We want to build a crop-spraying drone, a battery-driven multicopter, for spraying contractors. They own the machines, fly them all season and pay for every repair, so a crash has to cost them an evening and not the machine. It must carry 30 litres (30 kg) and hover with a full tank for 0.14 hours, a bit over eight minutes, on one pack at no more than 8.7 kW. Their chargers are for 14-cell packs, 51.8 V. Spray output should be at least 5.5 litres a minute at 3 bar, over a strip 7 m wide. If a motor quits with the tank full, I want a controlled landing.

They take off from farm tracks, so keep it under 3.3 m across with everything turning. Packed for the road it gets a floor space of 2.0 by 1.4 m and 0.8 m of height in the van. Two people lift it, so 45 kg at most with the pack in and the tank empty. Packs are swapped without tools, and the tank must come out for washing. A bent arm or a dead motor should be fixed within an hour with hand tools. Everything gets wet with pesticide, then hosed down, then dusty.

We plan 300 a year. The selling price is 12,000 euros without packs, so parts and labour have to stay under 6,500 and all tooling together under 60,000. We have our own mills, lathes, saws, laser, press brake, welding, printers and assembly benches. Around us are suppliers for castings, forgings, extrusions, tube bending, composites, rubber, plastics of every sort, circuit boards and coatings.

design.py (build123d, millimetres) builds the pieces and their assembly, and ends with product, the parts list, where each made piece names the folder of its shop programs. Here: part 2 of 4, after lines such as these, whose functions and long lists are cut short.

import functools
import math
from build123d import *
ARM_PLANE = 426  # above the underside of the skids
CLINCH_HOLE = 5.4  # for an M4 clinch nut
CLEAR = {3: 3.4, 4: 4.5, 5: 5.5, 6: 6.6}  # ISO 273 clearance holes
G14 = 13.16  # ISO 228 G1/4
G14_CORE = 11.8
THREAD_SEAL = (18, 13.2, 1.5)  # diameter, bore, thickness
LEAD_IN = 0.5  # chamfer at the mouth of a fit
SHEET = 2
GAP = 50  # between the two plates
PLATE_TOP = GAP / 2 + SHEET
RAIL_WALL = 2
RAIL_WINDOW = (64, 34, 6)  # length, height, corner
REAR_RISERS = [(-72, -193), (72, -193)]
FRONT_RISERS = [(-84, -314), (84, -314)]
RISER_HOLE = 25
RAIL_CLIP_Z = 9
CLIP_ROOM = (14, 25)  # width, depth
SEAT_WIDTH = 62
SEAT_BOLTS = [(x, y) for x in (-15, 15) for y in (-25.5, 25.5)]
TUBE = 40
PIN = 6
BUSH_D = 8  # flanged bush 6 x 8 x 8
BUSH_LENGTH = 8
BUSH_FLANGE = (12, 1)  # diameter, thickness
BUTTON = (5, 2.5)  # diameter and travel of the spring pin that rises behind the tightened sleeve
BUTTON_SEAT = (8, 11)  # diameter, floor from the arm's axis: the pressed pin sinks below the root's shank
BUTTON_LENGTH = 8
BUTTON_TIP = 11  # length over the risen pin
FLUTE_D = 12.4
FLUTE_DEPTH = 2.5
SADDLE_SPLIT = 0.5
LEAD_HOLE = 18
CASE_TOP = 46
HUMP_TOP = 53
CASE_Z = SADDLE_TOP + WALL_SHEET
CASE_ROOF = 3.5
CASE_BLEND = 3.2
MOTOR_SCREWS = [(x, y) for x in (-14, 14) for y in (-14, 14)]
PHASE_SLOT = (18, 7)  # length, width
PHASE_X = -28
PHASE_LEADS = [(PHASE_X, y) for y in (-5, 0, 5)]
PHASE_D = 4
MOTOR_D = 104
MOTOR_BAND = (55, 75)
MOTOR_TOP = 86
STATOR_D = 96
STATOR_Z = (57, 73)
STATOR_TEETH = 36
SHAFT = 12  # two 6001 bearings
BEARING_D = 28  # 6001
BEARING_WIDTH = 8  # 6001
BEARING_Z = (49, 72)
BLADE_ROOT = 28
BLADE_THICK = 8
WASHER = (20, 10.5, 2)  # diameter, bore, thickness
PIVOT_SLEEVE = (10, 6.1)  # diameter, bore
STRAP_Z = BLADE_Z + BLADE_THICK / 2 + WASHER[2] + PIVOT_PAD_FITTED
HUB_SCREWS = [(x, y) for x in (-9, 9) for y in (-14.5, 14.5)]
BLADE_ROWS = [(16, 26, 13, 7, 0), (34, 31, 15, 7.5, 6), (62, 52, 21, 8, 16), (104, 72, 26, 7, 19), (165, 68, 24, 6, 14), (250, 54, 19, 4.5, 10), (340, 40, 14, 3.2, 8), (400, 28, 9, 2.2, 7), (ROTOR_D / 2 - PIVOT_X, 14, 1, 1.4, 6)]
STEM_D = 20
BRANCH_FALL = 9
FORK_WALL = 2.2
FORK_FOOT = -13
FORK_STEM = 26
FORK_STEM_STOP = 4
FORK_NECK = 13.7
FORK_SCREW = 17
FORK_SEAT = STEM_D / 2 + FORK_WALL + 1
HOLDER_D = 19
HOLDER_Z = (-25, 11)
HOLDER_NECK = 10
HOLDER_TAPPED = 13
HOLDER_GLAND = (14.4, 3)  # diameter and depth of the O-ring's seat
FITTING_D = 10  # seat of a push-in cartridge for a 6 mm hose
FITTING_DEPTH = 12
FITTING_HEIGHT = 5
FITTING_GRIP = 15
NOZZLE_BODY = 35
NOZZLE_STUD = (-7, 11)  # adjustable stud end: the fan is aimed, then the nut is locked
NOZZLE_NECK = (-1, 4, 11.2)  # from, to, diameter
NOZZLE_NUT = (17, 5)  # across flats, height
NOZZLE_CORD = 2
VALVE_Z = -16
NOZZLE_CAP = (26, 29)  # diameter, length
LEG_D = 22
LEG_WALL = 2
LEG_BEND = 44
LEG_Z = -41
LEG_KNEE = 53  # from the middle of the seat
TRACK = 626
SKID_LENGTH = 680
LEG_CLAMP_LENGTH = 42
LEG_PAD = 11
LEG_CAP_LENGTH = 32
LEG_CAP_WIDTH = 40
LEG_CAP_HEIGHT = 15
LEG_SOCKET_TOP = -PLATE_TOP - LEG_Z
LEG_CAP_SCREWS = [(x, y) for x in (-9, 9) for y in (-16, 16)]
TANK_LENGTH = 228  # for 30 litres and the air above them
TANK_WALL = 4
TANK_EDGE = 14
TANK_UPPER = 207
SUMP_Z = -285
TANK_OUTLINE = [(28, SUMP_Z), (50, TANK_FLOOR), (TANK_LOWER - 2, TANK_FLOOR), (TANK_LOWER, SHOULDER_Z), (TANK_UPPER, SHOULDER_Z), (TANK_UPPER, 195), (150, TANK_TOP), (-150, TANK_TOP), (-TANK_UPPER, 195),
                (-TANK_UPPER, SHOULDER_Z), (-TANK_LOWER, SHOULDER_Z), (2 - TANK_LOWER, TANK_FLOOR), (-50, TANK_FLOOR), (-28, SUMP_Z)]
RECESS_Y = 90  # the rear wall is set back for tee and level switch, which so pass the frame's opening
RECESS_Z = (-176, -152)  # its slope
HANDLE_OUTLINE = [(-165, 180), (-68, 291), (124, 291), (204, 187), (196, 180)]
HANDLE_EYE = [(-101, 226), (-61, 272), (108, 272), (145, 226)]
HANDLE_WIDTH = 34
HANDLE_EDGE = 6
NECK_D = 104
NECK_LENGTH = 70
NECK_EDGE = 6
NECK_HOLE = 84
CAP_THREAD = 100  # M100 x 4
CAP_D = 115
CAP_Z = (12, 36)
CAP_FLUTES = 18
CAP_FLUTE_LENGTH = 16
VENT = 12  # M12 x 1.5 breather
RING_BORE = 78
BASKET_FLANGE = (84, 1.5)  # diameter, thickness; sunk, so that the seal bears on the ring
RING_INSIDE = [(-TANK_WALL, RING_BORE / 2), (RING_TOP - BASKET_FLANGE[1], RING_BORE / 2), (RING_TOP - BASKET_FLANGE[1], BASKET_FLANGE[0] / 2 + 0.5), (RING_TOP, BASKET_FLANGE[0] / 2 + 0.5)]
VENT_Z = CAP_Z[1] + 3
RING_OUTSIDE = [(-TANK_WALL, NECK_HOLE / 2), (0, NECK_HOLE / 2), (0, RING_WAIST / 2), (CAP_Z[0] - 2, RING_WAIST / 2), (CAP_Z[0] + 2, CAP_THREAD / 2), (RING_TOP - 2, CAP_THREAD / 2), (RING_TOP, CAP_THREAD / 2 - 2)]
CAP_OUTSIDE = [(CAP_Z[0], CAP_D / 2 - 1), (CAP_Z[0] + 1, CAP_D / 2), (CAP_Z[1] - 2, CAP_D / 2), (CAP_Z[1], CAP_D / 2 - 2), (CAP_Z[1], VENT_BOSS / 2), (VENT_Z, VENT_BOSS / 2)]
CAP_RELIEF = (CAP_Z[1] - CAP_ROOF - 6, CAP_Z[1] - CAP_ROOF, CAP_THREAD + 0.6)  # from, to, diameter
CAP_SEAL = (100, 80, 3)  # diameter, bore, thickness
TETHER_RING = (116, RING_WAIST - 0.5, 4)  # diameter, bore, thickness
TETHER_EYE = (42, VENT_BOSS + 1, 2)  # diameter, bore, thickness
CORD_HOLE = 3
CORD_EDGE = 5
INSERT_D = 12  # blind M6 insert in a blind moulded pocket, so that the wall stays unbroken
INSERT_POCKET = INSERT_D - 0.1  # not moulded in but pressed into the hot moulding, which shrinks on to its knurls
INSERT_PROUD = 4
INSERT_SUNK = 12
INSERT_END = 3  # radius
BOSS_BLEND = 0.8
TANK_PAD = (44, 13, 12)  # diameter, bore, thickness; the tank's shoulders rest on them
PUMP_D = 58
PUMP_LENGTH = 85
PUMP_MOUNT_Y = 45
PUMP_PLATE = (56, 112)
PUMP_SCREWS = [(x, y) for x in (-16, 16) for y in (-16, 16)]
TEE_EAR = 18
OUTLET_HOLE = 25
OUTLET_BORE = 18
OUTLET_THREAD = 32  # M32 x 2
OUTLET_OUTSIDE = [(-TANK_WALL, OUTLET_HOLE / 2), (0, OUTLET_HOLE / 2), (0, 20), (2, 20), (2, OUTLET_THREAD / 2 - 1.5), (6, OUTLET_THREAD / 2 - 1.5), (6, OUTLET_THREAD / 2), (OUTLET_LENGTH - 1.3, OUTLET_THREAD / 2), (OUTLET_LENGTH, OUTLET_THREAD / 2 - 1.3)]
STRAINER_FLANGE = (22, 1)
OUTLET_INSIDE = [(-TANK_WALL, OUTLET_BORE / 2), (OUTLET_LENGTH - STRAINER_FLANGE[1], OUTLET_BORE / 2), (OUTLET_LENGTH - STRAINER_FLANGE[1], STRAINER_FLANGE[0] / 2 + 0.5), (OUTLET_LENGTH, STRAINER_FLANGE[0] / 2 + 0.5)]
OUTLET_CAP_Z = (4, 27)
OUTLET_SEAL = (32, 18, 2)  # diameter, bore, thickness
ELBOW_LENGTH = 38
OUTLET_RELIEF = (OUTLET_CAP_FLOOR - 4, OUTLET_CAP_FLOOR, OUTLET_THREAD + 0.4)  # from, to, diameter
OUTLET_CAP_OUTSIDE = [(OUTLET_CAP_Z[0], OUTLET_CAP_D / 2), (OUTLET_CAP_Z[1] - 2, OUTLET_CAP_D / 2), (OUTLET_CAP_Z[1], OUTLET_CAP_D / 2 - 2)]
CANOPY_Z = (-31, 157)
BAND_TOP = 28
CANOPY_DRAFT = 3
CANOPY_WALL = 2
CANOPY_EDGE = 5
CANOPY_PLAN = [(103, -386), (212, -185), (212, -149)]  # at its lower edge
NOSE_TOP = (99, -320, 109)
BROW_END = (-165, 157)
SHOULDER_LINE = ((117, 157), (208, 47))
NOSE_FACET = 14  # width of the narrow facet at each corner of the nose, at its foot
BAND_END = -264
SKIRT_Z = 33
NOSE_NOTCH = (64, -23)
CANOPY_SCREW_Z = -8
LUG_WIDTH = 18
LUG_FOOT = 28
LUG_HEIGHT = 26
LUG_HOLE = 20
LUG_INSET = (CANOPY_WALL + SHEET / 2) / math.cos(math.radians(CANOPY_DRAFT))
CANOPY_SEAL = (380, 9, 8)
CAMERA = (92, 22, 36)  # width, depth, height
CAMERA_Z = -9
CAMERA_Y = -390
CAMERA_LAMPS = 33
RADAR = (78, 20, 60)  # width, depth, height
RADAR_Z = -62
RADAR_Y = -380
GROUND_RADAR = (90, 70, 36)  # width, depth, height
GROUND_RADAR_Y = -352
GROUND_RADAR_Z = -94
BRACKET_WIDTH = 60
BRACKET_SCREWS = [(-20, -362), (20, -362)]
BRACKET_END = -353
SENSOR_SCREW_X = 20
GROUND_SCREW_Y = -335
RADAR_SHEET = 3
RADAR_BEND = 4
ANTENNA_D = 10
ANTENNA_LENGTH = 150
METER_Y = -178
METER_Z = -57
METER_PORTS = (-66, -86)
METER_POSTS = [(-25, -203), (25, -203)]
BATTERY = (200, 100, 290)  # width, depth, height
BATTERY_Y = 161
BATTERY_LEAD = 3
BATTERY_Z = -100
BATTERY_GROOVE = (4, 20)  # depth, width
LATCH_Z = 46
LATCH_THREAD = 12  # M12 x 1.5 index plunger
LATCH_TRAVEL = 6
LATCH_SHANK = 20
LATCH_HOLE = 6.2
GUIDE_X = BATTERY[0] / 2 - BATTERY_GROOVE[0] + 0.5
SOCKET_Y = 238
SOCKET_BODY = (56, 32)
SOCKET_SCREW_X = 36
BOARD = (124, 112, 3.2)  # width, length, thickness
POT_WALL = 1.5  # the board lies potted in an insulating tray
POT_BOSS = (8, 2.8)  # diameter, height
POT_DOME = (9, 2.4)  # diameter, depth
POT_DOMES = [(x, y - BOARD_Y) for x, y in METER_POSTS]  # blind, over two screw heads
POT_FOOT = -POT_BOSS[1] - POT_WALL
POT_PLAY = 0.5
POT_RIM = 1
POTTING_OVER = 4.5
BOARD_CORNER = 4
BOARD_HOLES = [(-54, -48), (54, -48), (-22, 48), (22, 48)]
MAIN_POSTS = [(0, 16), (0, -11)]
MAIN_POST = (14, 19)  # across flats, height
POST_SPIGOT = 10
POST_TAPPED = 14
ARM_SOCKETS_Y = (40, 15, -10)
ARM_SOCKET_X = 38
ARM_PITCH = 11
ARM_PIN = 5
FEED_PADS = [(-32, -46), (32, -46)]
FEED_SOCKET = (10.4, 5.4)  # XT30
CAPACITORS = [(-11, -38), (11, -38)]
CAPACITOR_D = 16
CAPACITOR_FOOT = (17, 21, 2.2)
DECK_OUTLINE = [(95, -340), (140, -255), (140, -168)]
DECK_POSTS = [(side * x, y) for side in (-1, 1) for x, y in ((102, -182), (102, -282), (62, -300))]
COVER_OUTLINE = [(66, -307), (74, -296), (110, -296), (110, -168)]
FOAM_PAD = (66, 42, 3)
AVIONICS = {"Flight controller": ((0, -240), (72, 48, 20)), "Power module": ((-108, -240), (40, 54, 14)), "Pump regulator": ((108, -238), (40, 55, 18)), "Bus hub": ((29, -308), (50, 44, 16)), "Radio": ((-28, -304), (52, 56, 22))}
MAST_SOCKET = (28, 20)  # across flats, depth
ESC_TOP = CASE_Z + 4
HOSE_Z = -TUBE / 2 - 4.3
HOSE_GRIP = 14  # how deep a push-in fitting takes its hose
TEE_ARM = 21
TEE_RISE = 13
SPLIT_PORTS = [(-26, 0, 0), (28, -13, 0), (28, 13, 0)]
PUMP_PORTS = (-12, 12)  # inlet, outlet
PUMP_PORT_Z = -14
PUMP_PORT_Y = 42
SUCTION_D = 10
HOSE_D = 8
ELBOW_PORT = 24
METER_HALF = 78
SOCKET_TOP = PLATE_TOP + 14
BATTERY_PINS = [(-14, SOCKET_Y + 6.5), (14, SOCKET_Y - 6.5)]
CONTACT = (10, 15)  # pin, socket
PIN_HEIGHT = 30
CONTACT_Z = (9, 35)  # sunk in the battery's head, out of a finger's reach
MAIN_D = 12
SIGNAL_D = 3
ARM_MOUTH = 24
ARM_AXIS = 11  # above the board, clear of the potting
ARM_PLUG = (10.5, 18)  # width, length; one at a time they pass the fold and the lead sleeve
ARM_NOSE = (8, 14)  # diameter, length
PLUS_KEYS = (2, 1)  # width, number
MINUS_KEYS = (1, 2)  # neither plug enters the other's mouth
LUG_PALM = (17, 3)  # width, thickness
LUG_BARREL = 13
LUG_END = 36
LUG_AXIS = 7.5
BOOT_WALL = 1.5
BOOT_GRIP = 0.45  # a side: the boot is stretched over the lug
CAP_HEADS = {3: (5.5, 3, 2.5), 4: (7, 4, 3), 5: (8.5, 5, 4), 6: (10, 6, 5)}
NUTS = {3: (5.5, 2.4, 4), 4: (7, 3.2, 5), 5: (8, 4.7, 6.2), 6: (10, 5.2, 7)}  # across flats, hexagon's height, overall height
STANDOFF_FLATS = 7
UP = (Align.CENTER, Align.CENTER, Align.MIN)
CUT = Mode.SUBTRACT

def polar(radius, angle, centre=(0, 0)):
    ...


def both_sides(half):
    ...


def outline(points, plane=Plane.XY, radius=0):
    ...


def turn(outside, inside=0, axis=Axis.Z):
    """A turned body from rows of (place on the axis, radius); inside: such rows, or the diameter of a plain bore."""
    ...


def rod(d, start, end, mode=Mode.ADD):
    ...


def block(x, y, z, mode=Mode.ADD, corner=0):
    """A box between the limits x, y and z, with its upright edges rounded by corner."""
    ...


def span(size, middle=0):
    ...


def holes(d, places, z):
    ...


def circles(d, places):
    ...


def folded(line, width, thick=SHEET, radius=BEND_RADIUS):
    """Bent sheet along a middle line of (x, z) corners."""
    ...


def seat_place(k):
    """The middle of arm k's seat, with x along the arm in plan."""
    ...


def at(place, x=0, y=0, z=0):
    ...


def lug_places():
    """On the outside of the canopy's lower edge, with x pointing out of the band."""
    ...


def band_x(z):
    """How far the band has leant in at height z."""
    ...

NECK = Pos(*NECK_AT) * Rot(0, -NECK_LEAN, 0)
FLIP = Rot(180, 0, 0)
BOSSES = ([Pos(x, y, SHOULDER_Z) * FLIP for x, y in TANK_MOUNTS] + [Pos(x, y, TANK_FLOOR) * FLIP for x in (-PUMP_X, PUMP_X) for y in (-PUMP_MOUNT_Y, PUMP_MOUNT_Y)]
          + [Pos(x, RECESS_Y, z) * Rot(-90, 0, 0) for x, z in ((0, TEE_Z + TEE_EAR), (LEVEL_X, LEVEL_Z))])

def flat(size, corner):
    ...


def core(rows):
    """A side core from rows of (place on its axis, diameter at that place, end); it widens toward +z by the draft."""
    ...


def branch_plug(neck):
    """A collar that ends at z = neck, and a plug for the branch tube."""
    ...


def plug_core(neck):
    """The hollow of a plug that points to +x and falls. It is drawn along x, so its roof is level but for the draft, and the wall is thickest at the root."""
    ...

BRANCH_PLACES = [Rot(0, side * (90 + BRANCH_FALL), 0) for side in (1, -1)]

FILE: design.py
def fork_cores():
    """They are drawn toward +z, +x and -x."""
    stem = core([(FORK_FOOT + FORK_WALL + 0.5, STEM_D - 1.8, FORK_STEM_STOP), (FORK_STEM_STOP, STEM_D + 0.2, FORK_STEM)])
    return [stem, plug_core(FORK_NECK), Rot(0, 0, 180) * plug_core(FORK_NECK)]


def make_boom_fork():
    r = STEM_D / 2 + FORK_WALL
    with BuildPart() as fork:
        turn([(FORK_FOOT, 2), (FORK_FOOT + 0.3, r), (FORK_STEM, r)])
        add([place * branch_plug(FORK_NECK) for place in BRANCH_PLACES])
        with Locations(*(Plane((0, 0, FORK_SCREW), z_dir=(0, side, 0)).location for side in (-1, 1))):
            Cone(4.5, 4, FORK_SEAT, align=UP)
        add(fork_cores(), mode=CUT)
        rod(CLEAR[3], (0, -FORK_SEAT, FORK_SCREW), (0, FORK_SEAT, FORK_SCREW), CUT)
    return fork.part


def holder_cores():
    """They are drawn toward -z and -x."""
    step, gland = FITTING_DEPTH + 1 - HOLDER_Z[1], -HOLDER_Z[0] - HOLDER_GLAND[1]
    return [FLIP * core([(-HOLDER_Z[1], FITTING_D - 0.7, step), (step, G14_CORE - 0.6, gland), (gland, HOLDER_GLAND[0], -HOLDER_Z[0])]), Rot(0, 180, 0) * plug_core(HOLDER_NECK)]


def holder_blank():
    """As it leaves the mould."""
    low, high = HOLDER_Z
    with BuildPart() as holder:
        turn([(low, HOLDER_D / 2), (low + HOLDER_TAPPED, HOLDER_D / 2), (high, HOLDER_D / 2 - 1.2)])
        add(Rot(0, BRANCH_FALL - 90, 0) * branch_plug(HOLDER_NECK))
        add(holder_cores(), mode=CUT)
    return holder.part


def make_nozzle_holder():
    low, high = HOLDER_Z
    with BuildPart() as holder:
        add(holder_blank())
        holes(G14_CORE, [(0, 0)], (low, low + HOLDER_TAPPED + 3))
        holes(G14, [(0, 0)], (low, low + HOLDER_TAPPED))
        holes(FITTING_D, [(0, 0)], (low, high))
    return holder.part


# ---------------------------------------------------------------- landing gear


def leg_corners():
    """The right loop's middle line: in under the front seat, down, along the ground, up, and in under the rear seat."""
    front = [at(seat_place(5), -LEG_CLAMP_LENGTH / 2 - 3, 0, LEG_Z), at(seat_place(5), LEG_KNEE, 0, LEG_Z), (TRACK / 2, -SKID_LENGTH / 2, LEG_D / 2 - ARM_PLANE)]
    return [Vector(p) for p in front] + [Vector(x, -y, z) for x, y, z in front[::-1]]


def make_landing_loop():
    corners = leg_corners()
    with BuildPart() as loop:
        with BuildLine() as path:
            start = corners[0]
            for a, b, c in zip(corners, corners[1:], corners[2:]):
                come, go = (b - a).normalized(), (c - b).normalized()
                back = LEG_BEND * math.tan(math.radians(come.get_angle(go)) / 2)
                Line(start, b - come * back)
                start = b + go * back
                TangentArc(b - come * back, start, tangent=come)
            Line(start, corners[-1])
        with BuildSketch(Plane(corners[0], z_dir=corners[1] - corners[0])):
            Circle(LEG_D / 2)
            Circle(LEG_D / 2 - LEG_WALL, mode=CUT)
        sweep(path=path.line)
    return loop.part


def leg_socket_section():
    with BuildSketch(Plane.YZ) as section:
        add(outline(both_sides([(LEG_CAP_WIDTH / 2, SADDLE_SPLIT), (LEG_CAP_WIDTH / 2, LEG_SOCKET_TOP - LEG_PAD), (SEAT_WIDTH / 2, LEG_SOCKET_TOP - LEG_PAD), (SEAT_WIDTH / 2, LEG_SOCKET_TOP)]), radius=0.8))
        Circle(LEG_D / 2, mode=CUT)
    return section.sketch


def leg_cap_section():
    with BuildSketch(Plane.YZ) as section:
        add(outline(both_sides([(LEG_CAP_WIDTH / 2, -SADDLE_SPLIT), (LEG_CAP_WIDTH / 2, -SADDLE_SPLIT - LEG_CAP_HEIGHT)]), radius=0.8))
        Circle(LEG_D / 2, mode=CUT)
    return section.sketch


def make_leg_socket():
    with BuildPart() as socket:
        extrude(leg_socket_section(), LEG_CLAMP_LENGTH / 2, both=True)
        holes(5, SEAT_BOLTS, (0, LEG_SOCKET_TOP))
        holes(4, LEG_CAP_SCREWS, (0, LEG_SOCKET_TOP))
    return socket.part


def make_leg_cap():
    with BuildPart() as cap:
        extrude(leg_cap_section(), LEG_CAP_LENGTH / 2, both=True)
        holes(CLEAR[4], LEG_CAP_SCREWS, (-LEG_D, 0))
    return cap.part


# ---------------------------------------------------------------- tank


@functools.cache
def tank_body(wall=0):
    """The outside of the tank, or with wall the room inside it."""
    if wall:
        return tank_body().solid().offset_3d([], -wall)
    with BuildPart() as belly:
        extrude(outline(TANK_OUTLINE, Plane.XZ), TANK_LENGTH / 2, both=True)
        extrude(outline([(RECESS_Y, SUMP_Z), (TANK_LENGTH / 2, SUMP_Z), (TANK_LENGTH / 2, RECESS_Z[1]), (RECESS_Y, RECESS_Z[0])], Plane.YZ), TANK_UPPER, both=True, mode=CUT)
        fillet(belly.edges(), TANK_EDGE)
    with BuildPart() as handle:
        for points, mode in ((HANDLE_OUTLINE, Mode.ADD), (HANDLE_EYE, CUT)):
            extrude(outline(points, Plane.XZ, HANDLE_EDGE + 1), HANDLE_WIDTH / 2, both=True, mode=mode)
        fillet(handle.faces().filter_by(Plane.XZ).edges(), HANDLE_EDGE)
    with BuildPart() as neck:
        rod(NECK_D, (0, 0, -NECK_LENGTH), (0, 0, 0))
        fillet(neck.edges().sort_by(Axis.Z)[-1], NECK_EDGE)
    with BuildPart() as body:
        add([belly.part, handle.part, NECK * neck.part])
    return body.part


def insert_blank(diameter):
    with BuildPart() as insert:
        rod(diameter, (0, 0, -INSERT_SUNK), (0, 0, INSERT_PROUD))
        fillet(insert.edges().sort_by(Axis.Z)[0], INSERT_END)
    return insert.part


def insert_boss():
    """The wall as it builds up round the core pin of an insert's pocket."""
    r, foot = INSERT_D / 2 + TANK_WALL, -TANK_WALL - BOSS_BLEND
    with BuildPart() as boss:
        turn([(-INSERT_SUNK - TANK_WALL, r), (foot, r), (foot + 2 * BOSS_BLEND, r + 2 * BOSS_BLEND)])
        fillet(boss.edges().sort_by(Axis.Z)[0], INSERT_END + TANK_WALL)
    return boss.part


def tank_moulding():
    with BuildPart() as tank:
        add(tank_body())
        add(tank_body(TANK_WALL), mode=CUT)
        add([place * insert_boss() for place in BOSSES])
        add([place * insert_blank(INSERT_POCKET) for place in BOSSES], mode=CUT)
    return tank.part


def make_tank():
    with BuildPart() as tank:
        add(tank_moulding())
        rod(NECK_HOLE, at(NECK, 0, 0, -TANK_WALL - 1), at(NECK, 0, 0, 1), CUT)
        holes(OUTLET_HOLE, [(0, 0)], (SUMP_Z - 1, SUMP_Z + TANK_WALL + 1))
    return tank.part


def make_filler_ring():
    with BuildPart() as ring:
        turn(RING_OUTSIDE, RING_INSIDE)
    return ring.part


def make_filler_cap():
    with BuildPart() as cap:
        turn(CAP_OUTSIDE, [(CAP_Z[0], CAP_THREAD / 2), (CAP_RELIEF[0], CAP_THREAD / 2), (CAP_RELIEF[0], CAP_RELIEF[2] / 2), (CAP_RELIEF[1], CAP_RELIEF[2] / 2), (CAP_RELIEF[1], VENT / 2), (VENT_Z, VENT / 2)])
        with BuildSketch(Plane.XY.offset(CAP_Z[1])):
            with PolarLocations((CAP_D + FLUTE_D) / 2 - FLUTE_DEPTH, CAP_FLUTES):
                Circle(FLUTE_D / 2)
        extrude(amount=-CAP_FLUTE_LENGTH, mode=CUT)
    return cap.part


def ring(outside, bore, thick):
    with BuildPart() as washer:
        turn([(0, outside / 2), (thick, outside / 2)], bore)
    return washer.part


def make_cap_seal():
    return ring(*CAP_SEAL)


def cord_ring(outside, bore, thick):
    with BuildPart() as eye:
        add(ring(outside, bore, thick))
        holes(CORD_HOLE, [(CORD_EDGE - outside / 2, 0)], (0, thick))
    return eye.part


def make_tether_ring():
    return cord_ring(*TETHER_RING)


def make_tether_eye():
    """It stays still while the cap turns in it."""
    return cord_ring(*TETHER_EYE)


def make_thread_seal():
    return ring(*THREAD_SEAL)


def make_outlet_seal():
    return ring(*OUTLET_SEAL)


def make_tank_pad():
    return ring(*TANK_PAD)


def make_outlet_spigot():
    with BuildPart() as spigot:
        turn(OUTLET_OUTSIDE, OUTLET_INSIDE)
    return spigot.part


def make_outlet_cap():
    start, end, d = OUTLET_RELIEF
    with BuildPart() as cap:
        turn(OUTLET_CAP_OUTSIDE, [(OUTLET_CAP_Z[0], OUTLET_THREAD / 2), (start, OUTLET_THREAD / 2), (start, d / 2), (end, d / 2), (end, G14 / 2), (OUTLET_CAP_Z[1], G14 / 2)])
    return cap.part


def make_pump_bracket():
    with BuildPart() as plate:
        with BuildSketch():
            add(outline(both_sides([(12, -PUMP_PLATE[1] / 2), (PUMP_PLATE[0] / 2, -22), (PUMP_PLATE[0] / 2, 22), (12, PUMP_PLATE[1] / 2)]), radius=6))
            circles(CLEAR[6], [(0, -PUMP_MOUNT_Y), (0, PUMP_MOUNT_Y)])
            circles(CLEAR[3], PUMP_SCREWS)
        extrude(amount=SHEET)
    return plate.part


# ---------------------------------------------------------------- canopy and nose


def canopy_planes():
    """The outer faces of the right half as (point, outward normal)."""
    lean = math.tan(math.radians(CANOPY_DRAFT))
    plan = [Vector(x, y, CANOPY_Z[0]) for x, y in [(0, CANOPY_PLAN[0][1]), *CANOPY_PLAN, (0, CANOPY_PLAN[-1][1])]]
    outs = [(b - a).normalized().cross(Vector(0, 0, 1)) for a, b in zip(plan, plan[1:])]
    band = [(a, out + Vector(0, 0, lean)) for a, out in zip(plan, outs)]
    nose, cheek = (a + out * band_x(BAND_TOP) + Vector(0, 0, BAND_TOP - CANOPY_Z[0]) for a, out in zip(plan[:2], outs))
    top, (x0, z0), (x1, z1) = Vector(NOSE_TOP), *SHOULDER_LINE
    slant = (outs[0] + outs[1]).normalized()
    half = math.radians(slant.get_angle(outs[0]))
    corner = plan[1] + slant * (band_x(BAND_TOP) / math.cos(half) - NOSE_FACET / 2 * math.tan(half)) + Vector(0, 0, BAND_TOP - CANOPY_Z[0])
    facets = [(corner, slant + Vector(0, 0, lean / math.cos(half))), (corner, Vector(0, 0, 1).cross(slant).cross(top - slant * 1.5 - corner))]
    return [*band, *facets, (top, Vector(1, 0, 0).cross(top - nose)), (top, (plan[2] - plan[1]).cross(top - cheek)),
            (top, Vector(0, top.Z - BROW_END[1], BROW_END[0] - top.Y)), (Vector(x0, 0, z0), Vector(z0 - z1, 0, x1 - x0))]


@functools.cache
def canopy_body(wall=0, below=0):
    with BuildPart() as body:
        block(span(500), (-450, -100), (CANOPY_Z[0] - below, CANOPY_Z[1] + 20))
        for point, normal in canopy_planes():
            normal = normal.normalized()
            p = point - normal * wall
            for side in (1, -1) if abs(normal.X) > 1e-6 else (1,):
                split(bisect_by=Plane((side * p.X, p.Y, p.Z), z_dir=(side * normal.X, normal.Y, normal.Z)), keep=Keep.BOTTOM)
        fillet(body.edges().filter_by(lambda e: e.center().Z > CANOPY_Z[0] - below + 0.1), CANOPY_EDGE - wall)
    return body.part


def canopy_screw_places():
    return [lug * Pos(band_x(CANOPY_SCREW_Z), 0, CANOPY_SCREW_Z) * Rot(0, 90 - CANOPY_DRAFT, 0) for lug in lug_places()]


def make_canopy():
    with BuildPart() as canopy:
        add(canopy_body())
        add(canopy_body(CANOPY_WALL, 5), mode=CUT)
        block(span(500), (BAND_END, -100), (CANOPY_Z[0], SKIRT_Z), CUT)
        block(span(NOSE_NOTCH[0]), (-450, BAND_END), (CANOPY_Z[0], NOSE_NOTCH[1]), CUT)
        for place in canopy_screw_places():
            rod(CLEAR[5], at(place, 0, 0, 2), at(place, 0, 0, -5), CUT)  # wide, for the scatter of a formed shell
    return canopy.part


def make_canopy_seal():
    with BuildPart() as seal:
        flat(CANOPY_SEAL, 2)
    return seal.part


LUG_LINE = [(-LUG_FOOT, (SHEET - GAP) / 2), *((band_x(z) - LUG_INSET, z) for z in ((SHEET - GAP) / 2, LUG_HEIGHT - GAP / 2))]


def make_canopy_lug():
    screw = Pos(band_x(CANOPY_SCREW_Z), 0, CANOPY_SCREW_Z) * Rot(0, 90 - CANOPY_DRAFT, 0)
    with BuildPart() as lug:
        folded(LUG_LINE, LUG_WIDTH)
        holes(CLEAR[4], [(-LUG_HOLE, 0)], (-GAP / 2, SHEET - GAP / 2))
        rod(CLINCH_HOLE, at(screw), at(screw, 0, 0, -6), CUT)
    return lug.part


# the brackets' x is the product's y
CAMERA_LINE = [(BRACKET_END, -PLATE_TOP - SHEET / 2), (CAMERA_Y + SHEET / 2, -PLATE_TOP - SHEET / 2), (CAMERA_Y + SHEET / 2, CAMERA_Z + 12)]
RADAR_LINE = [(BRACKET_END, -PLATE_TOP - SHEET - RADAR_SHEET / 2), (RADAR_Y + RADAR_SHEET / 2, -PLATE_TOP - SHEET - RADAR_SHEET / 2), (RADAR_Y + RADAR_SHEET / 2, GROUND_RADAR_Z + RADAR_SHEET / 2),
              (GROUND_SCREW_Y + 10, GROUND_RADAR_Z + RADAR_SHEET / 2)]


def make_camera_bracket():
    with BuildPart() as bracket:
        folded(CAMERA_LINE, BRACKET_WIDTH)
        holes(CLEAR[4], [(y, x) for x, y in BRACKET_SCREWS], (-PLATE_TOP - SHEET, -PLATE_TOP))
        for y in span(2 * SENSOR_SCREW_X):
            rod(CLEAR[3], (CAMERA_Y, y, CAMERA_Z), (CAMERA_Y + SHEET, y, CAMERA_Z), CUT)
    return bracket.part


def make_radar_bracket():
    with BuildPart() as bracket:
        folded(RADAR_LINE, BRACKET_WIDTH, RADAR_SHEET, RADAR_BEND)
        holes(CLEAR[4], [(y, x) for x, y in BRACKET_SCREWS], (-PLATE_TOP - SHEET - RADAR_SHEET, -PLATE_TOP))
        holes(CLEAR[4], [(GROUND_SCREW_Y, y) for y in span(2 * SENSOR_SCREW_X)], (GROUND_RADAR_Z, GROUND_RADAR_Z + RADAR_SHEET))
        for y in span(2 * SENSOR_SCREW_X):
            rod(CLEAR[4], (RADAR_Y, y, RADAR_Z), (RADAR_Y + RADAR_SHEET, y, RADAR_Z), CUT)
    return bracket.part


# ---------------------------------------------------------------- electronics


ARM_POLES = [Pos(ARM_MOUTH, y, ARM_AXIS) for y in span(ARM_PITCH)]  # plus, minus


def arm_socket_places():
    """On the board, for arms 0 to 5; x points out of the socket's mouth."""
    rows = [ARM_SOCKETS_Y[i] for i in (1, 2, 2, 1, 0, 0)]
    return [Pos(ARM_SOCKET_X, y) if k in (0, 1, 5) else Pos(-ARM_SOCKET_X, y) * Rot(0, 0, 180) for k, y in enumerate(rows)]


def make_distribution_board():
    with BuildPart() as board:
        with BuildSketch():
            RectangleRounded(*BOARD[:2], BOARD_CORNER)
            circles(3.2, BOARD_HOLES)
            circles(POST_SPIGOT + 0.2, MAIN_POSTS)
            circles(ARM_PIN + 0.2, [at(place, 0, y)[:2] for place in arm_socket_places() for y in span(ARM_PITCH)])
        extrude(amount=BOARD[2])
    return board.part


def round_board(margin, z, mode=Mode.ADD):
    block(span(BOARD[0] + 2 * margin), span(BOARD[1] + 2 * margin), z, mode, BOARD_CORNER + margin)


def make_board_tray():
    rim = BOARD[2] + POTTING_OVER + POT_RIM
    with BuildPart() as tray:
        round_board(POT_PLAY + POT_WALL, (POT_FOOT, rim))
        round_board(POT_PLAY, (-POT_BOSS[1], rim), CUT)
        for x, y in BOARD_HOLES:
            rod(POT_BOSS[0], (x, y, POT_FOOT), (x, y, 0))
        for x, y in POT_DOMES:
            rod(POT_DOME[0] + 2 * POT_WALL, (x, y, POT_FOOT), (x, y, POT_FOOT + POT_DOME[1] + POT_WALL))
        holes(POT_DOME[0], POT_DOMES, (POT_FOOT, POT_FOOT + POT_DOME[1]))
        holes(CLEAR[3], BOARD_HOLES, (POT_FOOT, 0))
    return tray.part


def make_potting():
    """It fills the tray and covers all copper; only sockets, posts and capacitors stand out of it."""
    top, over = Pos(0, 0, BOARD[2]), (BOARD[2], BOARD[2] + POTTING_OVER)
    with BuildPart() as potting:
        round_board(POT_PLAY, (-POT_BOSS[1], over[1]))
        round_board(0, (0, BOARD[2]), CUT)
        holes(POT_BOSS[0], BOARD_HOLES, (POT_FOOT, 0))
        holes(POT_DOME[0] + 2 * POT_WALL, POT_DOMES, (POT_FOOT, POT_FOOT + POT_DOME[1] + POT_WALL))
        holes(3, BOARD_HOLES, over)
        holes(CAPACITOR_D, CAPACITORS, over)
        for x, y in CAPACITORS:
            block(span(CAPACITOR_FOOT[0], x), span(CAPACITOR_FOOT[1], y), (BOARD[2], BOARD[2] + CAPACITOR_FOOT[2]), CUT)
        for x, y in FEED_PADS:
            block(span(FEED_SOCKET[0], x), span(FEED_SOCKET[1], y), over, CUT)
        add([top * Pos(x, y) * lock_nut(3) for x, y in BOARD_HOLES], mode=CUT)
        add([top * Pos(x, y) * make_terminal_post() for x, y in MAIN_POSTS], mode=CUT)
        add([top * place * make_arm_socket() for place in arm_socket_places()], mode=CUT)
    return potting.part


def make_board_cover():
    with BuildPart() as cover:
        with BuildSketch():
            add(outline(both_sides(COVER_OUTLINE), radius=6))
            circles(CLEAR[4], DECK_POSTS)
            circles(RISER_HOLE, REAR_RISERS)
        extrude(amount=SHEET)
    return cover.part


def make_deck():
    with BuildPart() as deck:
        with BuildSketch():
            add(outline(both_sides(DECK_OUTLINE), radius=8))
            circles(RISER_HOLE, REAR_RISERS + FRONT_RISERS)
            circles(CLEAR[4], DECK_POSTS)
        extrude(amount=SHEET)
    return deck.part


def make_foam_pad():
    with BuildPart() as pad:
        flat(FOAM_PAD, 4)
    return pad.part


# ---------------------------------------------------------------- bought units


def make_motor_base():
    with BuildPart() as base:
        turn([(CASE_TOP, 35), (CASE_TOP + 4, 36), (MOTOR_BAND[0] - 2.5, MOTOR_D / 2 - 1), (MOTOR_BAND[0] - 0.5, MOTOR_D / 2 - 1), (MOTOR_BAND[0] - 0.5, 17), (BEARING_Z[1] + BEARING_WIDTH, 17)], BEARING_D - 3)
        for z in ((CASE_TOP, BEARING_Z[0] + BEARING_WIDTH), (BEARING_Z[1], MOTOR_TOP)):
            holes(BEARING_D, [(0, 0)], z)
        holes(4, MOTOR_SCREWS, (CASE_TOP, CASE_TOP + 8))
        block(span(PHASE_SLOT[1], PHASE_X), span(PHASE_SLOT[0]), (CASE_TOP, MOTOR_BAND[0]), CUT, CASE_BLEND)
    return base.part


def make_motor_grommet():
    """The phase leads leave through it, under the motor's foot; it plugs the slot in the case's roof."""
    z = (CASE_TOP - CASE_ROOF, CASE_TOP + 4)
    with BuildPart() as grommet:
        block(span(PHASE_SLOT[1], PHASE_X), span(PHASE_SLOT[0]), z, corner=CASE_BLEND)
        holes(PHASE_D, PHASE_LEADS, z)
    return grommet.part


def make_motor_stator():
    with BuildPart() as stator:
        turn([(STATOR_Z[0], STATOR_D / 2), (STATOR_Z[1], STATOR_D / 2)], 34)
        with BuildSketch(Plane.XY.offset(STATOR_Z[0])):
            with PolarLocations(STATOR_D / 2, STATOR_TEETH):
                Rectangle(24, 2)
            with PolarLocations(25, 6, 30):
                Circle(5)
        extrude(amount=STATOR_Z[1] - STATOR_Z[0], mode=CUT)
    return stator.part


def make_motor_bearing_outer():
    return ring(BEARING_D, 18, BEARING_WIDTH)


def make_motor_bearing_inner():
    return ring(17.9, SHAFT, BEARING_WIDTH)


def make_motor_bell():
    rim, under = MOTOR_BAND[1], BEARING_Z[1] + BEARING_WIDTH
    with BuildPart() as bell:
        revolve(outline([(0, BEARING_Z[0] - 2), (8, BEARING_Z[0] - 2), (8, BEARING_Z[0]), (SHAFT / 2, BEARING_Z[0]), (SHAFT / 2, under), (8.5, under), (8.5, under + 0.5), (22, under + 0.5), (24, MOTOR_TOP - 3), (44, MOTOR_TOP - 4),
                         (MOTOR_D / 2 - 3, rim), (MOTOR_D / 2, rim), (MOTOR_D / 2 - 0.5, rim + 5), (MOTOR_D / 2 - 5, MOTOR_TOP - 1), (24, MOTOR_TOP), (SHAFT / 2 - 0.02, MOTOR_TOP), (SHAFT / 2 - 0.02, STRAP_Z - 2), (SHAFT / 2 - 1, STRAP_Z - 1), (0, STRAP_Z - 1)], Plane.XZ), axis=Axis.Z)
        with BuildSketch(Plane.XY.offset(rim + 2)):  # cooling vents round the rim
            with PolarLocations(MOTOR_D / 2, 12):
                Rectangle(14, 16)
        extrude(amount=2.5, mode=CUT)
        holes(4, HUB_SCREWS, (under, MOTOR_TOP))
    return bell.part


def make_motor_magnet_ring():
    with BuildPart() as can:
        turn([(MOTOR_BAND[0], MOTOR_D / 2), (MOTOR_BAND[1], MOTOR_D / 2)], MOTOR_D - 3)
        turn([(STATOR_Z[0], MOTOR_D / 2 - 1), (STATOR_Z[1], MOTOR_D / 2 - 1)], STATOR_D + 1)
    return can.part


def make_speed_controller():
    with BuildPart() as esc:
        block((-80, 36), span(40), (CASE_Z, ESC_TOP), corner=3)
        for x in (-10, 4, 18):
            for y in (-10, 10):
                block(span(10, x), span(12, y), (ESC_TOP, ESC_TOP + 3))
        for y in (-9, 9):
            rod(16, (-71, y, ESC_TOP), (-71, y, HUMP_TOP - 4))
    return esc.part

def aerofoil(x, chord, lead, thick, twist):
    plane = Plane((x, 0, 0), x_dir=(0, 1, 0), z_dir=(1, 0, 0))
    shape = [(0, 0, 0), (0.04, 0.26, -0.2), (0.3, 0.56, -0.44), (0.65, 0.42, -0.26), (1, 0.03, -0.03)]  # along the chord, upper and lower side
    sides = [[plane.from_local_coords(Vector(lead - row[0] * chord, row[side] * thick).rotate(Axis.Z, twist)) for row in shape] for side in (1, 2)]
    return Face(Wire([Edge.make_spline(sides[0][::-1] + sides[1][1:], parameters=[0, 0.35, 0.7, 0.92, 1, 1.08, 1.3, 1.65, 2]), Edge.make_line(sides[1][-1], sides[0][-1])]))


@functools.cache
def make_blade_ccw():
    with BuildPart() as blade:
        loft([aerofoil(*row) for row in BLADE_ROWS])
        with BuildSketch():
            with Locations((12, 0)):
                SlotCenterToCenter(24, BLADE_ROOT)
        extrude(amount=BLADE_THICK / 2, both=True)
        holes(PIVOT_SLEEVE[0] + 0.1, [(0, 0)], span(BLADE_THICK))
    return blade.part


def make_blade_cw():
    return mirror(make_blade_ccw(), Plane.XZ)


def make_blade_washer():
    return ring(*WASHER)


def make_catch_body():
    with BuildPart() as body:
        turn([(0, BUTTON_SEAT[0] / 2 - LEAD_IN), (LEAD_IN, BUTTON_SEAT[0] / 2 - 0.04), (BUTTON_LENGTH, BUTTON_SEAT[0] / 2 - 0.04)])
        holes(BUTTON[0] + 0.06, [(0, 0)], (1, BUTTON_LENGTH))
    return body.part


def make_catch_pin():
    """The sleeve's cone presses it in on the way forward; the sleeve can't unscrew until a thumb does."""
    d, travel = BUTTON
    with BuildPart() as pin:
        turn([(1 + travel, d / 2), (BUTTON_TIP - LEAD_IN, d / 2), (BUTTON_TIP, d / 2 - LEAD_IN)])
    return pin.part


def make_transport_strap():
    return ring(TUBE + 8, TUBE, 20)  # wound on its own arm; for transport it ties the folded arm to the next


def make_fold_bush():
    """As fitted: it is sold oversize and takes its size from the reamed seat."""
    with BuildPart() as bush:
        turn([(BUSH_FLANGE[1] - BUSH_LENGTH, BUSH_D / 2 - 0.3), (BUSH_FLANGE[1] - BUSH_LENGTH + 0.5, BUSH_D / 2), (0, BUSH_D / 2), (0, BUSH_FLANGE[0] / 2), (BUSH_FLANGE[1], BUSH_FLANGE[0] / 2)], PIN + 0.04)
    return bush.part


def cable_tie(tube, line):
    """Round a tube along x and a line that lies under it."""
    slant = math.degrees(math.asin((tube - line) / (tube + line)))
    with BuildPart() as tie:
        for grow, mode in ((1.2, Mode.ADD), (0, CUT)):
            with BuildSketch(Plane.YZ):
                with BuildLine():
                    big, small = ([polar(d / 2 + grow, a, (0, z)) for a in (-slant, top, 180 + slant)] for d, z, top in ((tube, 0, 90), (line, -(tube + line) / 2, -90)))
                    ThreePointArc(*big)
                    ThreePointArc(*small)
                    Line(big[0], small[0])
                    Line(big[2], small[2])
                make_face()
            extrude(amount=1.8, both=True, mode=mode)
    return tie.part


def make_hose_tie():
    return cable_tie(TUBE, -2 * HOSE_Z - TUBE)


def make_mast_tie():
    return cable_tie(STEM_D, SIGNAL_D + 0.6)


def make_nozzle_body():
    """The holder's mouth lies on z = 0; the anti-drip valve stands out along +x."""
    (shoulder, tip), (low, high, neck) = NOZZLE_STUD, NOZZLE_NECK
    with BuildPart() as body:
        turn([(-NOZZLE_BODY - 6, 8), (-NOZZLE_BODY, 8), (-NOZZLE_BODY, 9), (shoulder, 9), (shoulder, G14 / 2), (low, G14 / 2), (low, neck / 2), (high, neck / 2), (high, G14 / 2), (tip - 1, G14 / 2), (tip, G14 / 2 - 1)])
        with BuildSketch(Plane.XY.offset(VALVE_Z)):
            Polygon((0, 0), (0, 8), (10, 8), (12, 14), (23, 14), (26, 11), (26, 7), (35, 6), (35, 0), align=None)
        revolve(axis=Axis((0, 0, VALVE_Z), (1, 0, 0)))
        holes(5, [(0, 0)], (VALVE_Z + 1, tip))
        holes(11, [(0, 0)], (-NOZZLE_BODY - 6, VALVE_Z - 8))
        holes(5, [(0, 0)], (VALVE_Z - 8, VALVE_Z - 1))
        for z in (3.5, -3.5):
            rod(4, (0, 0, VALVE_Z + z), (15, 0, VALVE_Z + z), CUT)
        rod(20, (14, 0, VALVE_Z), (18, 0, VALVE_Z), CUT)
    return body.part


def make_nozzle_nut():
    with BuildPart() as nut:
        hexagon(NOZZLE_NUT[0], (-NOZZLE_NUT[1], 0))
        holes(G14, [(0, 0)], (-NOZZLE_NUT[1], 0))
    return nut.part


def make_nozzle_o_ring():
    """It seals between the stud's neck and the holder's seat, however the nozzle is turned."""
    with BuildPart() as seal:
        with Locations((0, 0, NOZZLE_CORD / 2)):
            Torus((NOZZLE_NECK[2] + HOLDER_GLAND[0]) / 4, NOZZLE_CORD / 2)
    return seal.part


def make_nozzle_diaphragm():
    with BuildPart() as disc:
        rod(20, (17, 0, VALVE_Z), (18, 0, VALVE_Z))
    return disc.part


def make_tip_strainer():
    with BuildPart() as strainer:
        turn([(-NOZZLE_BODY - 7, 7.5), (-NOZZLE_BODY - 6, 7.5), (-NOZZLE_BODY - 6, 5), (VALVE_Z - 10, 5)], 8)
    return strainer.part


def make_nozzle_cap():
    d, top = NOZZLE_CAP[0], -NOZZLE_BODY
    tip = top - NOZZLE_CAP[1]
    with BuildPart() as cap:
        turn([(tip, 3.5), (tip + 6, 5.5), (tip + 14, d / 2 - 2.5), (top - 8, d / 2 - 1.5), (top, d / 2 - 2)], [(tip, 0.6), (tip + 3, 0.6), (tip + 6, 3), (top - 7, 3), (top - 7, 8), (top, 8)])
        block(span(d + 3), span(3), (top - 11, top - 3))  # quarter-turn wings
        holes(16, [(0, 0)], (top - 7, top))
        holes(6, [(0, 0)], (top - 12, top))
        block(span(10), span(1), (tip, tip + 1.5), CUT)  # the fan's slot
    return cap.part


def gripped(port):
    """Where a hose ends in the port of a push-in fitting."""
    return Vector(port) - Vector(port).normalized() * HOSE_GRIP


def push_fitting(d, ports):
    """Sockets from the origin to each port, with a release collar and an open bore."""
    Sphere(d / 2 + 2.8)
    for port in map(Vector, ports):
        rod(d + 5, (0, 0, 0), port - port.normalized() * 3)
        rod(d + 3, port - port.normalized() * 3, port)
    for port in ports:
        rod(d - 2, (0, 0, 0), port, CUT)
        rod(d, gripped(port), port, CUT)


def make_boom_tee():
    with BuildPart() as tee:
        push_fitting(6.5, [(-TEE_ARM, 0, 0), (TEE_ARM, 0, 0), (0, 0, TEE_ARM)])
        rod(8, gripped((0, 0, TEE_ARM)), (0, 0, TEE_ARM), CUT)
        block(span(10), (-6.5, -3), (-TEE_RISE - 5, -3.5))
        rod(CLEAR[3], (0, -7, -TEE_RISE), (0, 0, -TEE_RISE), CUT)
    return tee.part


def make_suction_tee():
    with BuildPart() as tee:
        push_fitting(SUCTION_D, [(-28, 0, 0), (28, 0, 0), (0, 0, -28)])
        block(span(16), (-8, -5), (4.5, TEE_EAR + 8))
        rod(CLEAR[6], (0, -8, TEE_EAR), (0, -5, TEE_EAR), CUT)
    return tee.part


def make_line_splitter():
    with BuildPart() as splitter:
        push_fitting(HOSE_D, SPLIT_PORTS)
    return splitter.part


def make_hose_fitting():
    r = FITTING_D / 2 + 0.05
    with BuildPart() as fitting:
        turn([(-FITTING_DEPTH, r - 0.5), (1 - FITTING_DEPTH, r), (0, r), (0, 6), (1.5, 6), (1.5, 4), (FITTING_HEIGHT - 1.5, 4), (FITTING_HEIGHT - 1.5, 5), (FITTING_HEIGHT, 5)], 4.5)
        holes(6.2, [(0, 0)], (FITTING_HEIGHT - FITTING_GRIP, FITTING_HEIGHT))
    return fitting.part


def make_outlet_elbow():
    """Its thread points to -z from z = 0, and its port to -y."""
    with BuildPart() as elbow:
        turn([(-7, G14 / 2 - 1), (-6, G14 / 2), (0, G14 / 2), (0, 8.5), (ELBOW_LENGTH - 3, 8), (ELBOW_LENGTH, 5)])
        rod(15, (0, 0, ELBOW_LENGTH - 10), (0, -ELBOW_PORT, ELBOW_LENGTH - 10))
        holes(8.5, [(0, 0)], (-7, ELBOW_LENGTH - 5.5))
        for d, start in ((8, 0), (SUCTION_D, HOSE_GRIP - ELBOW_PORT)):
            rod(d, (0, start, ELBOW_LENGTH - 10), (0, -ELBOW_PORT, ELBOW_LENGTH - 10), CUT)
    return elbow.part


def strainer(flange, thick, d, depth):
    with BuildPart() as basket:
        revolve(outline([(flange / 2, 0), (flange / 2, thick), (d / 2 - 1, thick), (0.44 * d - 1, 1 - depth), (0, 1 - depth), (0, -depth), (0.44 * d, -depth), (d / 2, 0)], Plane.XZ), axis=Axis.Z)
        with BuildSketch(Plane.XY.offset(-0.9 * depth)):
            with PolarLocations(d / 2, 8):
                Rectangle(d / 3, d / 5)
        extrude(amount=0.75 * depth, mode=CUT)
    return basket.part


def make_filler_basket():
    return strainer(*BASKET_FLANGE, RING_BORE - 0.6, 75)


def make_outlet_strainer():
    return strainer(*STRAINER_FLANGE, OUTLET_BORE - 0.6, 45)


def make_cap_vent():
    with BuildPart() as vent:
        turn([(-7, VENT / 2 - 1), (-6, VENT / 2), (0, VENT / 2), (0, 13), (5, 13), (8, 9)], 2)
    return vent.part


def make_pump_case():
    """Hangs below z = 0: valve head with inlet and outlet toward +y, eccentric chamber, motor and driver."""
    with BuildPart() as pump:
        turn([(-PUMP_LENGTH, PUMP_D / 2 - 1.5), (1.5 - PUMP_LENGTH, PUMP_D / 2), (-28.5, PUMP_D / 2), (-28, PUMP_D / 2 - 0.6), (-27.5, PUMP_D / 2), (0, PUMP_D / 2)])
        for x, hose in zip(PUMP_PORTS, (SUCTION_D, HOSE_D)):
            rod(15, (x, 0, PUMP_PORT_Z), (x, PUMP_PORT_Y, PUMP_PORT_Z))
            rod(hose - 2, (x, 0, PUMP_PORT_Z), (x, PUMP_PORT_Y, PUMP_PORT_Z), CUT)
            rod(hose, (x, PUMP_PORT_Y - HOSE_GRIP, PUMP_PORT_Z), (x, PUMP_PORT_Y, PUMP_PORT_Z), CUT)
        holes(34, [(0, 0)], (PUMP_PORT_Z - 6, PUMP_PORT_Z))
        holes(34, [(0, 0)], (12 - PUMP_LENGTH, -24))
        holes(6.1, [(0, 0)], (-PUMP_LENGTH, PUMP_PORT_Z))
        holes(3, PUMP_SCREWS, (-8, 0))
    return pump.part


def make_pump_rotor():
    with BuildPart() as rotor:
        rod(6, (0, 0, -PUMP_LENGTH), (0, 0, -21.1))
        rod(32, (0, 0, 14 - PUMP_LENGTH), (0, 0, -42))
        rod(22, (1.5, 0, -36), (1.5, 0, -28))  # eccentric with its ball bearing
    return rotor.part


def make_flow_meter():
    with BuildPart() as meter:
        block(span(96), span(26, METER_Y), (METER_Z - 40, METER_Z), corner=6)
        block(span(66), (METER_POSTS[0][1] - 7, METER_Y), (METER_Z - 3, METER_Z), corner=4)
        for side in (-1, 1):
            for z in METER_PORTS:
                rod(14, (side * 40, METER_Y, z), (side * METER_HALF, METER_Y, z))
                rod(6, (side * 24, METER_Y, z), (side * METER_HALF, METER_Y, z), CUT)
                rod(HOSE_D, (side * (METER_HALF - HOSE_GRIP), METER_Y, z), (side * METER_HALF, METER_Y, z), CUT)
            rod(28, (side * 24, METER_Y - 6, sum(METER_PORTS) / 2), (side * 24, METER_Y + 6, sum(METER_PORTS) / 2), CUT)  # impeller chamber
        holes(CLEAR[4], METER_POSTS, (METER_Z - 3, METER_Z))
    return meter.part


def make_level_switch():
    with BuildPart() as switch:
        block(span(26), (-10, 30), (0, 8), corner=5)
        block(span(26), (10, 30), (-INSERT_PROUD, 0), corner=5)  # the sensing face lies on the tank's wall, below the insert
        holes(CLEAR[6], [(0, 0)], (0, 8))
    return switch.part


def make_camera():
    """The back lies on z = 0 and the glass looks along +z."""
    width, depth, height = CAMERA
    with BuildPart() as camera:
        flat((width, height, depth - 2), 6)
        rod(15, (0, 0, depth - 2), (0, 0, depth))
        holes(18, [(x, 0) for x in span(2 * CAMERA_LAMPS)], (depth - 5, depth))
        holes(3, [(x, 0) for x in span(2 * SENSOR_SCREW_X)], (0, 8))
        for side in (-1, 1):  # sockets for supply and video
            block(span(4, side * width / 2), span(6), span(4, 10), CUT)
    return camera.part


def make_camera_lamp():
    with BuildPart() as lamp:
        turn([(0, 9), (3.5, 9), (5, 6)])
    return lamp.part


def radar(width, depth, height, screw_y):
    with BuildPart() as case:
        flat((width, height, depth), 6)
        chamfer(case.edges().group_by(Axis.Z)[-1], 2.5)
        holes(4, [(x, screw_y) for x in span(2 * SENSOR_SCREW_X)], (0, 9))
    return case.part


def make_front_radar():
    return radar(*RADAR, 0)


def make_ground_radar():
    width, length, height = GROUND_RADAR
    return radar(width, height, length, GROUND_RADAR_Y - GROUND_SCREW_Y)


def make_antenna():
    with BuildPart() as antenna:
        turn([(-ANTENNA_LENGTH, ANTENNA_D / 2 - 1.5), (2 - ANTENNA_LENGTH, ANTENNA_D / 2 - 0.5), (-30, ANTENNA_D / 2), (-28, ANTENNA_D / 2 + 1), (0, ANTENNA_D / 2 + 1), (0, 3), (11, 3)])
    return antenna.part


def cased_board(name):
    """A cased unit with one long, shallow slot for its sockets in each side."""
    width, length, height = AVIONICS[name][1]
    with BuildPart() as case:
        flat((width, length, height), 4)
        chamfer(case.edges().group_by(Axis.Z)[-1], 1.5)
        for side in (-1, 1):
            block(span(3, side * width / 2), span(length - 12), span(7, 8), CUT)
            block(span(width - 12), span(3, side * length / 2), span(7, 8), CUT)
        if name == "Radio":  # fan
            with BuildSketch(Plane.XY.offset(height)):
                Circle(19)
                Circle(7, mode=CUT)
                with PolarLocations(13, 7):
                    Rectangle(14, 1.5, rotation=25, mode=CUT)
            extrude(amount=-5, mode=CUT)
        if name == "Pump regulator":  # cooling fins
            for x in (-9, -3, 3, 9):
                block(span(3, x), span(length), (height - 6, height), CUT)
    return case.part


def make_satellite_antenna():
    """The mast ends on z = 0, in the socket."""
    across, depth = MAST_SOCKET
    with BuildPart() as puck:
        turn([(0, 28), (8, 28), (13, 23), (14, 14)])
        block(span(STEM_D + 4), span(across), (-depth, 0), corner=8)
        holes(STEM_D + 0.1, [(0, 0)], (-depth, 0))
        rod(CLEAR[3], (0, -across, -depth / 2), (0, across, -depth / 2), CUT)
    return puck.part


def make_battery_contact():
    with BuildPart() as contact:
        rod(CONTACT[1], (0, 0, CONTACT_Z[0]), (0, 0, CONTACT_Z[1]))
        holes(CONTACT[0], [(0, 0)], (0, PIN_HEIGHT + 2))
    return contact.part


def make_battery():
    width, depth, height = BATTERY
    top, skirt = BATTERY_Z + height, PLATE_TOP + 8
    with BuildPart() as pack:
        block(span(width), span(depth, BATTERY_Y), (BATTERY_Z, top), corner=8)
        chamfer(pack.edges().group_by(Axis.Z)[0], BATTERY_LEAD)
        block(span(80), (BATTERY_Y, SOCKET_Y + SOCKET_BODY[1] / 2 + 4), (skirt, top - 60), corner=6)  # head with the management board, the fuse and the contacts
        block(span(SOCKET_BODY[0] + 2), span(SOCKET_BODY[1] + 2, SOCKET_Y), (skirt, SOCKET_TOP + 1), CUT, 4)  # its skirt sheds the spray
        block(span(130), span(20, BATTERY_Y), (top, top + 32), corner=4)
        block(span(104), span(20, BATTERY_Y), (top, top + 22), CUT)
        for side in (-1, 1):
            block(span(2 * BATTERY_GROOVE[0], side * width / 2), span(BATTERY_GROOVE[1], BATTERY_Y), (BATTERY_Z, top), CUT)
            rod(LATCH_HOLE, (side * (GUIDE_X - 8), BATTERY_Y, LATCH_Z), (side * GUIDE_X, BATTERY_Y, LATCH_Z), CUT)
        holes(CONTACT[0] + 1, BATTERY_PINS, (SOCKET_TOP, SOCKET_TOP + CONTACT_Z[0]))
        holes(CONTACT[1], BATTERY_PINS, [SOCKET_TOP + z for z in CONTACT_Z])
    return pack.part


def make_battery_socket():
    """Its pins stand on a plinth, off which water runs; they are dead when the battery is out. Both leads leave toward -x."""
    with BuildPart() as socket:
        block(span(SOCKET_BODY[0]), span(SOCKET_BODY[1], SOCKET_Y), (0, SOCKET_TOP), corner=3)
        block(span(2 * SOCKET_SCREW_X + 12), span(SOCKET_BODY[1], SOCKET_Y), (PLATE_TOP, PLATE_TOP + 7), corner=3)
        holes(CONTACT[0], BATTERY_PINS, (2, SOCKET_TOP))
        for x, y in BATTERY_PINS:
            rod(MAIN_D + 0.2, (x, y, RAIL_CLIP_Z), (-SOCKET_BODY[0], y, RAIL_CLIP_Z), CUT)
        holes(4, [(x, SOCKET_Y) for x in span(2 * SOCKET_SCREW_X)], (PLATE_TOP, PLATE_TOP + 7))
    return socket.part


def make_socket_contact():
    with BuildPart() as pin:
        turn([(2 - SOCKET_TOP, CONTACT[0] / 2), (PIN_HEIGHT - 3, CONTACT[0] / 2), (PIN_HEIGHT, CONTACT[0] / 2 - 1.5)])
    return pin.part


def make_latch_body():
    with BuildPart() as body:
        turn([(-LATCH_SHANK, LATCH_THREAD / 2 - 0.9), (0.9 - LATCH_SHANK, LATCH_THREAD / 2), (0, LATCH_THREAD / 2)])
        with BuildSketch():
            RegularPolygon(7, 6, major_radius=False)
        extrude(amount=7)
        holes(6.06, [(0, 0)], (-LATCH_SHANK, 7))
    return body.part


def make_latch_pin():
    tip = -LATCH_SHANK - LATCH_TRAVEL
    with BuildPart() as pin:
        turn([(tip, 2.5), (tip + 0.5, 3), (7.3, 3), (7.3, 7.7), (15, 8), (21, 12.5), (26, 12), (31, 5)])
    return pin.part


def make_arm_socket():
    width = ARM_PITCH + ARM_PLUG[0] + 1
    with BuildPart() as socket:
        block(span(10), span(width), (0, ARM_AXIS))
        block((-5, ARM_MOUTH), span(width), span(ARM_PLUG[0] + 1, ARM_AXIS))
        for y in span(ARM_PITCH):
            rod(ARM_PIN, (0, y, -BOARD[2] - 1), (0, y, 0))
        for place, keys in zip(ARM_POLES, (PLUS_KEYS, MINUS_KEYS)):
            add(place * plug_nose(keys), mode=CUT)
    return socket.part


def plug_nose(keys, tight=0):
    (d, length), (width, number) = ARM_NOSE, keys
    with BuildPart() as nose:
        rod(d + tight, (0, 0, 0), (-length, 0, 0))
        with BuildSketch(Plane.YZ):
            with PolarLocations(d / 2, number, 90):
                Rectangle(2, width)
        extrude(amount=-length)
    return nose.part


def make_arm_plug(keys):
    with BuildPart() as plug:
        with BuildSketch(Plane.YZ):
            RectangleRounded(ARM_PLUG[0], ARM_PLUG[0], 3)
        extrude(amount=ARM_PLUG[1])
        add(plug_nose(keys, 0.02))
    return plug.part


def make_terminal_post():
    with BuildPart() as post:
        hexagon(MAIN_POST[0], (0, MAIN_POST[1]))
        rod(POST_SPIGOT, (0, 0, 0), (0, 0, -BOARD[2] - 1))
        holes(8, [(0, 0)], (MAIN_POST[1] - POST_TAPPED, MAIN_POST[1]))
    return post.part


def make_cable_lug():
    width, thick = LUG_PALM
    with BuildPart() as lug:
        block((-width / 2, 18), span(width), (0, thick), corner=7)
        rod(LUG_BARREL, (13, 0, LUG_AXIS), (LUG_END, 0, LUG_AXIS))
        holes(8.4, [(0, 0)], (0, thick))
    return lug.part


def make_terminal_boot():
    """It comes on the lead, and is pulled over lug and post, down to the potting."""
    foot, top = POTTING_OVER - MAIN_POST[1], LUG_AXIS + LUG_BARREL / 2 + 1.5
    with BuildPart() as boot:
        for wall, mode in ((BOOT_WALL - BOOT_GRIP, Mode.ADD), (-BOOT_GRIP, CUT)):
            rod(LUG_PALM[0] + 4 + 2 * wall, (0, 0, foot), (0, 0, top + wall), mode)
            block((0, 18 + wall), span(LUG_PALM[0] + 2 * wall), (-wall, top + wall), mode)
            rod(LUG_BARREL + 2 * wall, (0, 0, LUG_AXIS), (LUG_END + 8, 0, LUG_AXIS), mode)
    return boot.part


def make_grommet():
    with BuildPart() as grommet:
        with Locations((0, 0, 1), (0, 0, -SHEET - 1)):
            Cylinder(15.5, 2)
        fillet(grommet.edges(), 0.8)
        rod(RISER_HOLE, (0, 0, -SHEET), (0, 0, 0))
        holes(19, [(0, 0)], (-SHEET - 2, 2))
        fillet(grommet.edges().filter_by(GeomType.CIRCLE).filter_by(lambda e: abs(e.radius - 9.5) < 0.01), 0.4)
    return grommet.part


def make_window_trim():
    """Round the edge of a rail's window, which lies between z = -RAIL_WALL and 0."""
    length, height, corner = RAIL_WINDOW
    with BuildPart() as trim:
        for z, grow in (((-RAIL_WALL - 1, -RAIL_WALL), 3), ((-RAIL_WALL, 0), 0), ((0, 1), 3)):
            block(span(length + 2 * grow), span(height + 2 * grow), z, corner=corner + grow)
        block(span(length - 2), span(height - 2), (-RAIL_WALL - 1, 1), CUT, corner - 1)
    return trim.part


def make_lead_sleeve():
    return ring(LEAD_HOLE + 0.5, 15, 8)


def make_cable_clip():
    """It hangs below z = 0, and the cables run along y."""
    (width, depth), wall = CLIP_ROOM, 1.5
    with BuildPart() as clip:
        block(span(width + 2 * wall), span(20), (-wall, 0), corner=2)
        block(span(width + 2 * wall), span(6), (-depth - 2 * wall, 0))
        block(span(width), span(6), (-depth - wall, -wall), CUT)
    return clip.part


# ---------------------------------------------------------------- fasteners


def hexagon(across, z, mode=Mode.ADD):
    with BuildSketch(Plane.XY.offset(z[0])) as section:
        RegularPolygon(across / 2, 6, major_radius=False)
    extrude(section.sketch, z[1] - z[0], mode=mode)


def screw(d, length, heads):
    head, height, key = heads[d]
    crown = [(0.9 * height, head / 2), (height, 0.45 * head)] if heads is CAP_HEADS else [(0.15 * height, head / 2), (0.55 * height, 0.42 * head), (height, 0.64 * key)]
    with BuildPart() as part:
        turn([(-length, 0.39 * d), (0.12 * d - length, d / 2), (0, d / 2), (0, head / 2), *crown])
        hexagon(key, (0.45 * height, height), CUT)
    return part.part


def tapping_screw(length):
    with BuildPart() as part:
        turn([(-length, 0.3), (2.3 - length, 1.45), (0, 1.45), (0, 2.75), (1.4, 2.75), (2.4, 1.8)])
        for size in ((2.8, 0.7), (0.7, 2.8)):
            block(span(size[0]), span(size[1]), (1.2, 2.4), CUT)
    return part.part


def lock_nut(d):
    across, height, overall = NUTS[d]
    with BuildPart() as nut:
        hexagon(across, (0, height))
        turn([(height, 0.47 * across), (overall, 0.4 * across)])
        holes(d, [(0, 0)], (0, overall))
    return nut.part


def standoff(d, length):
    with BuildPart() as post:
        hexagon(STANDOFF_FLATS, (0, length))
        holes(d, [(0, 0)], (0, length))
    return post.part
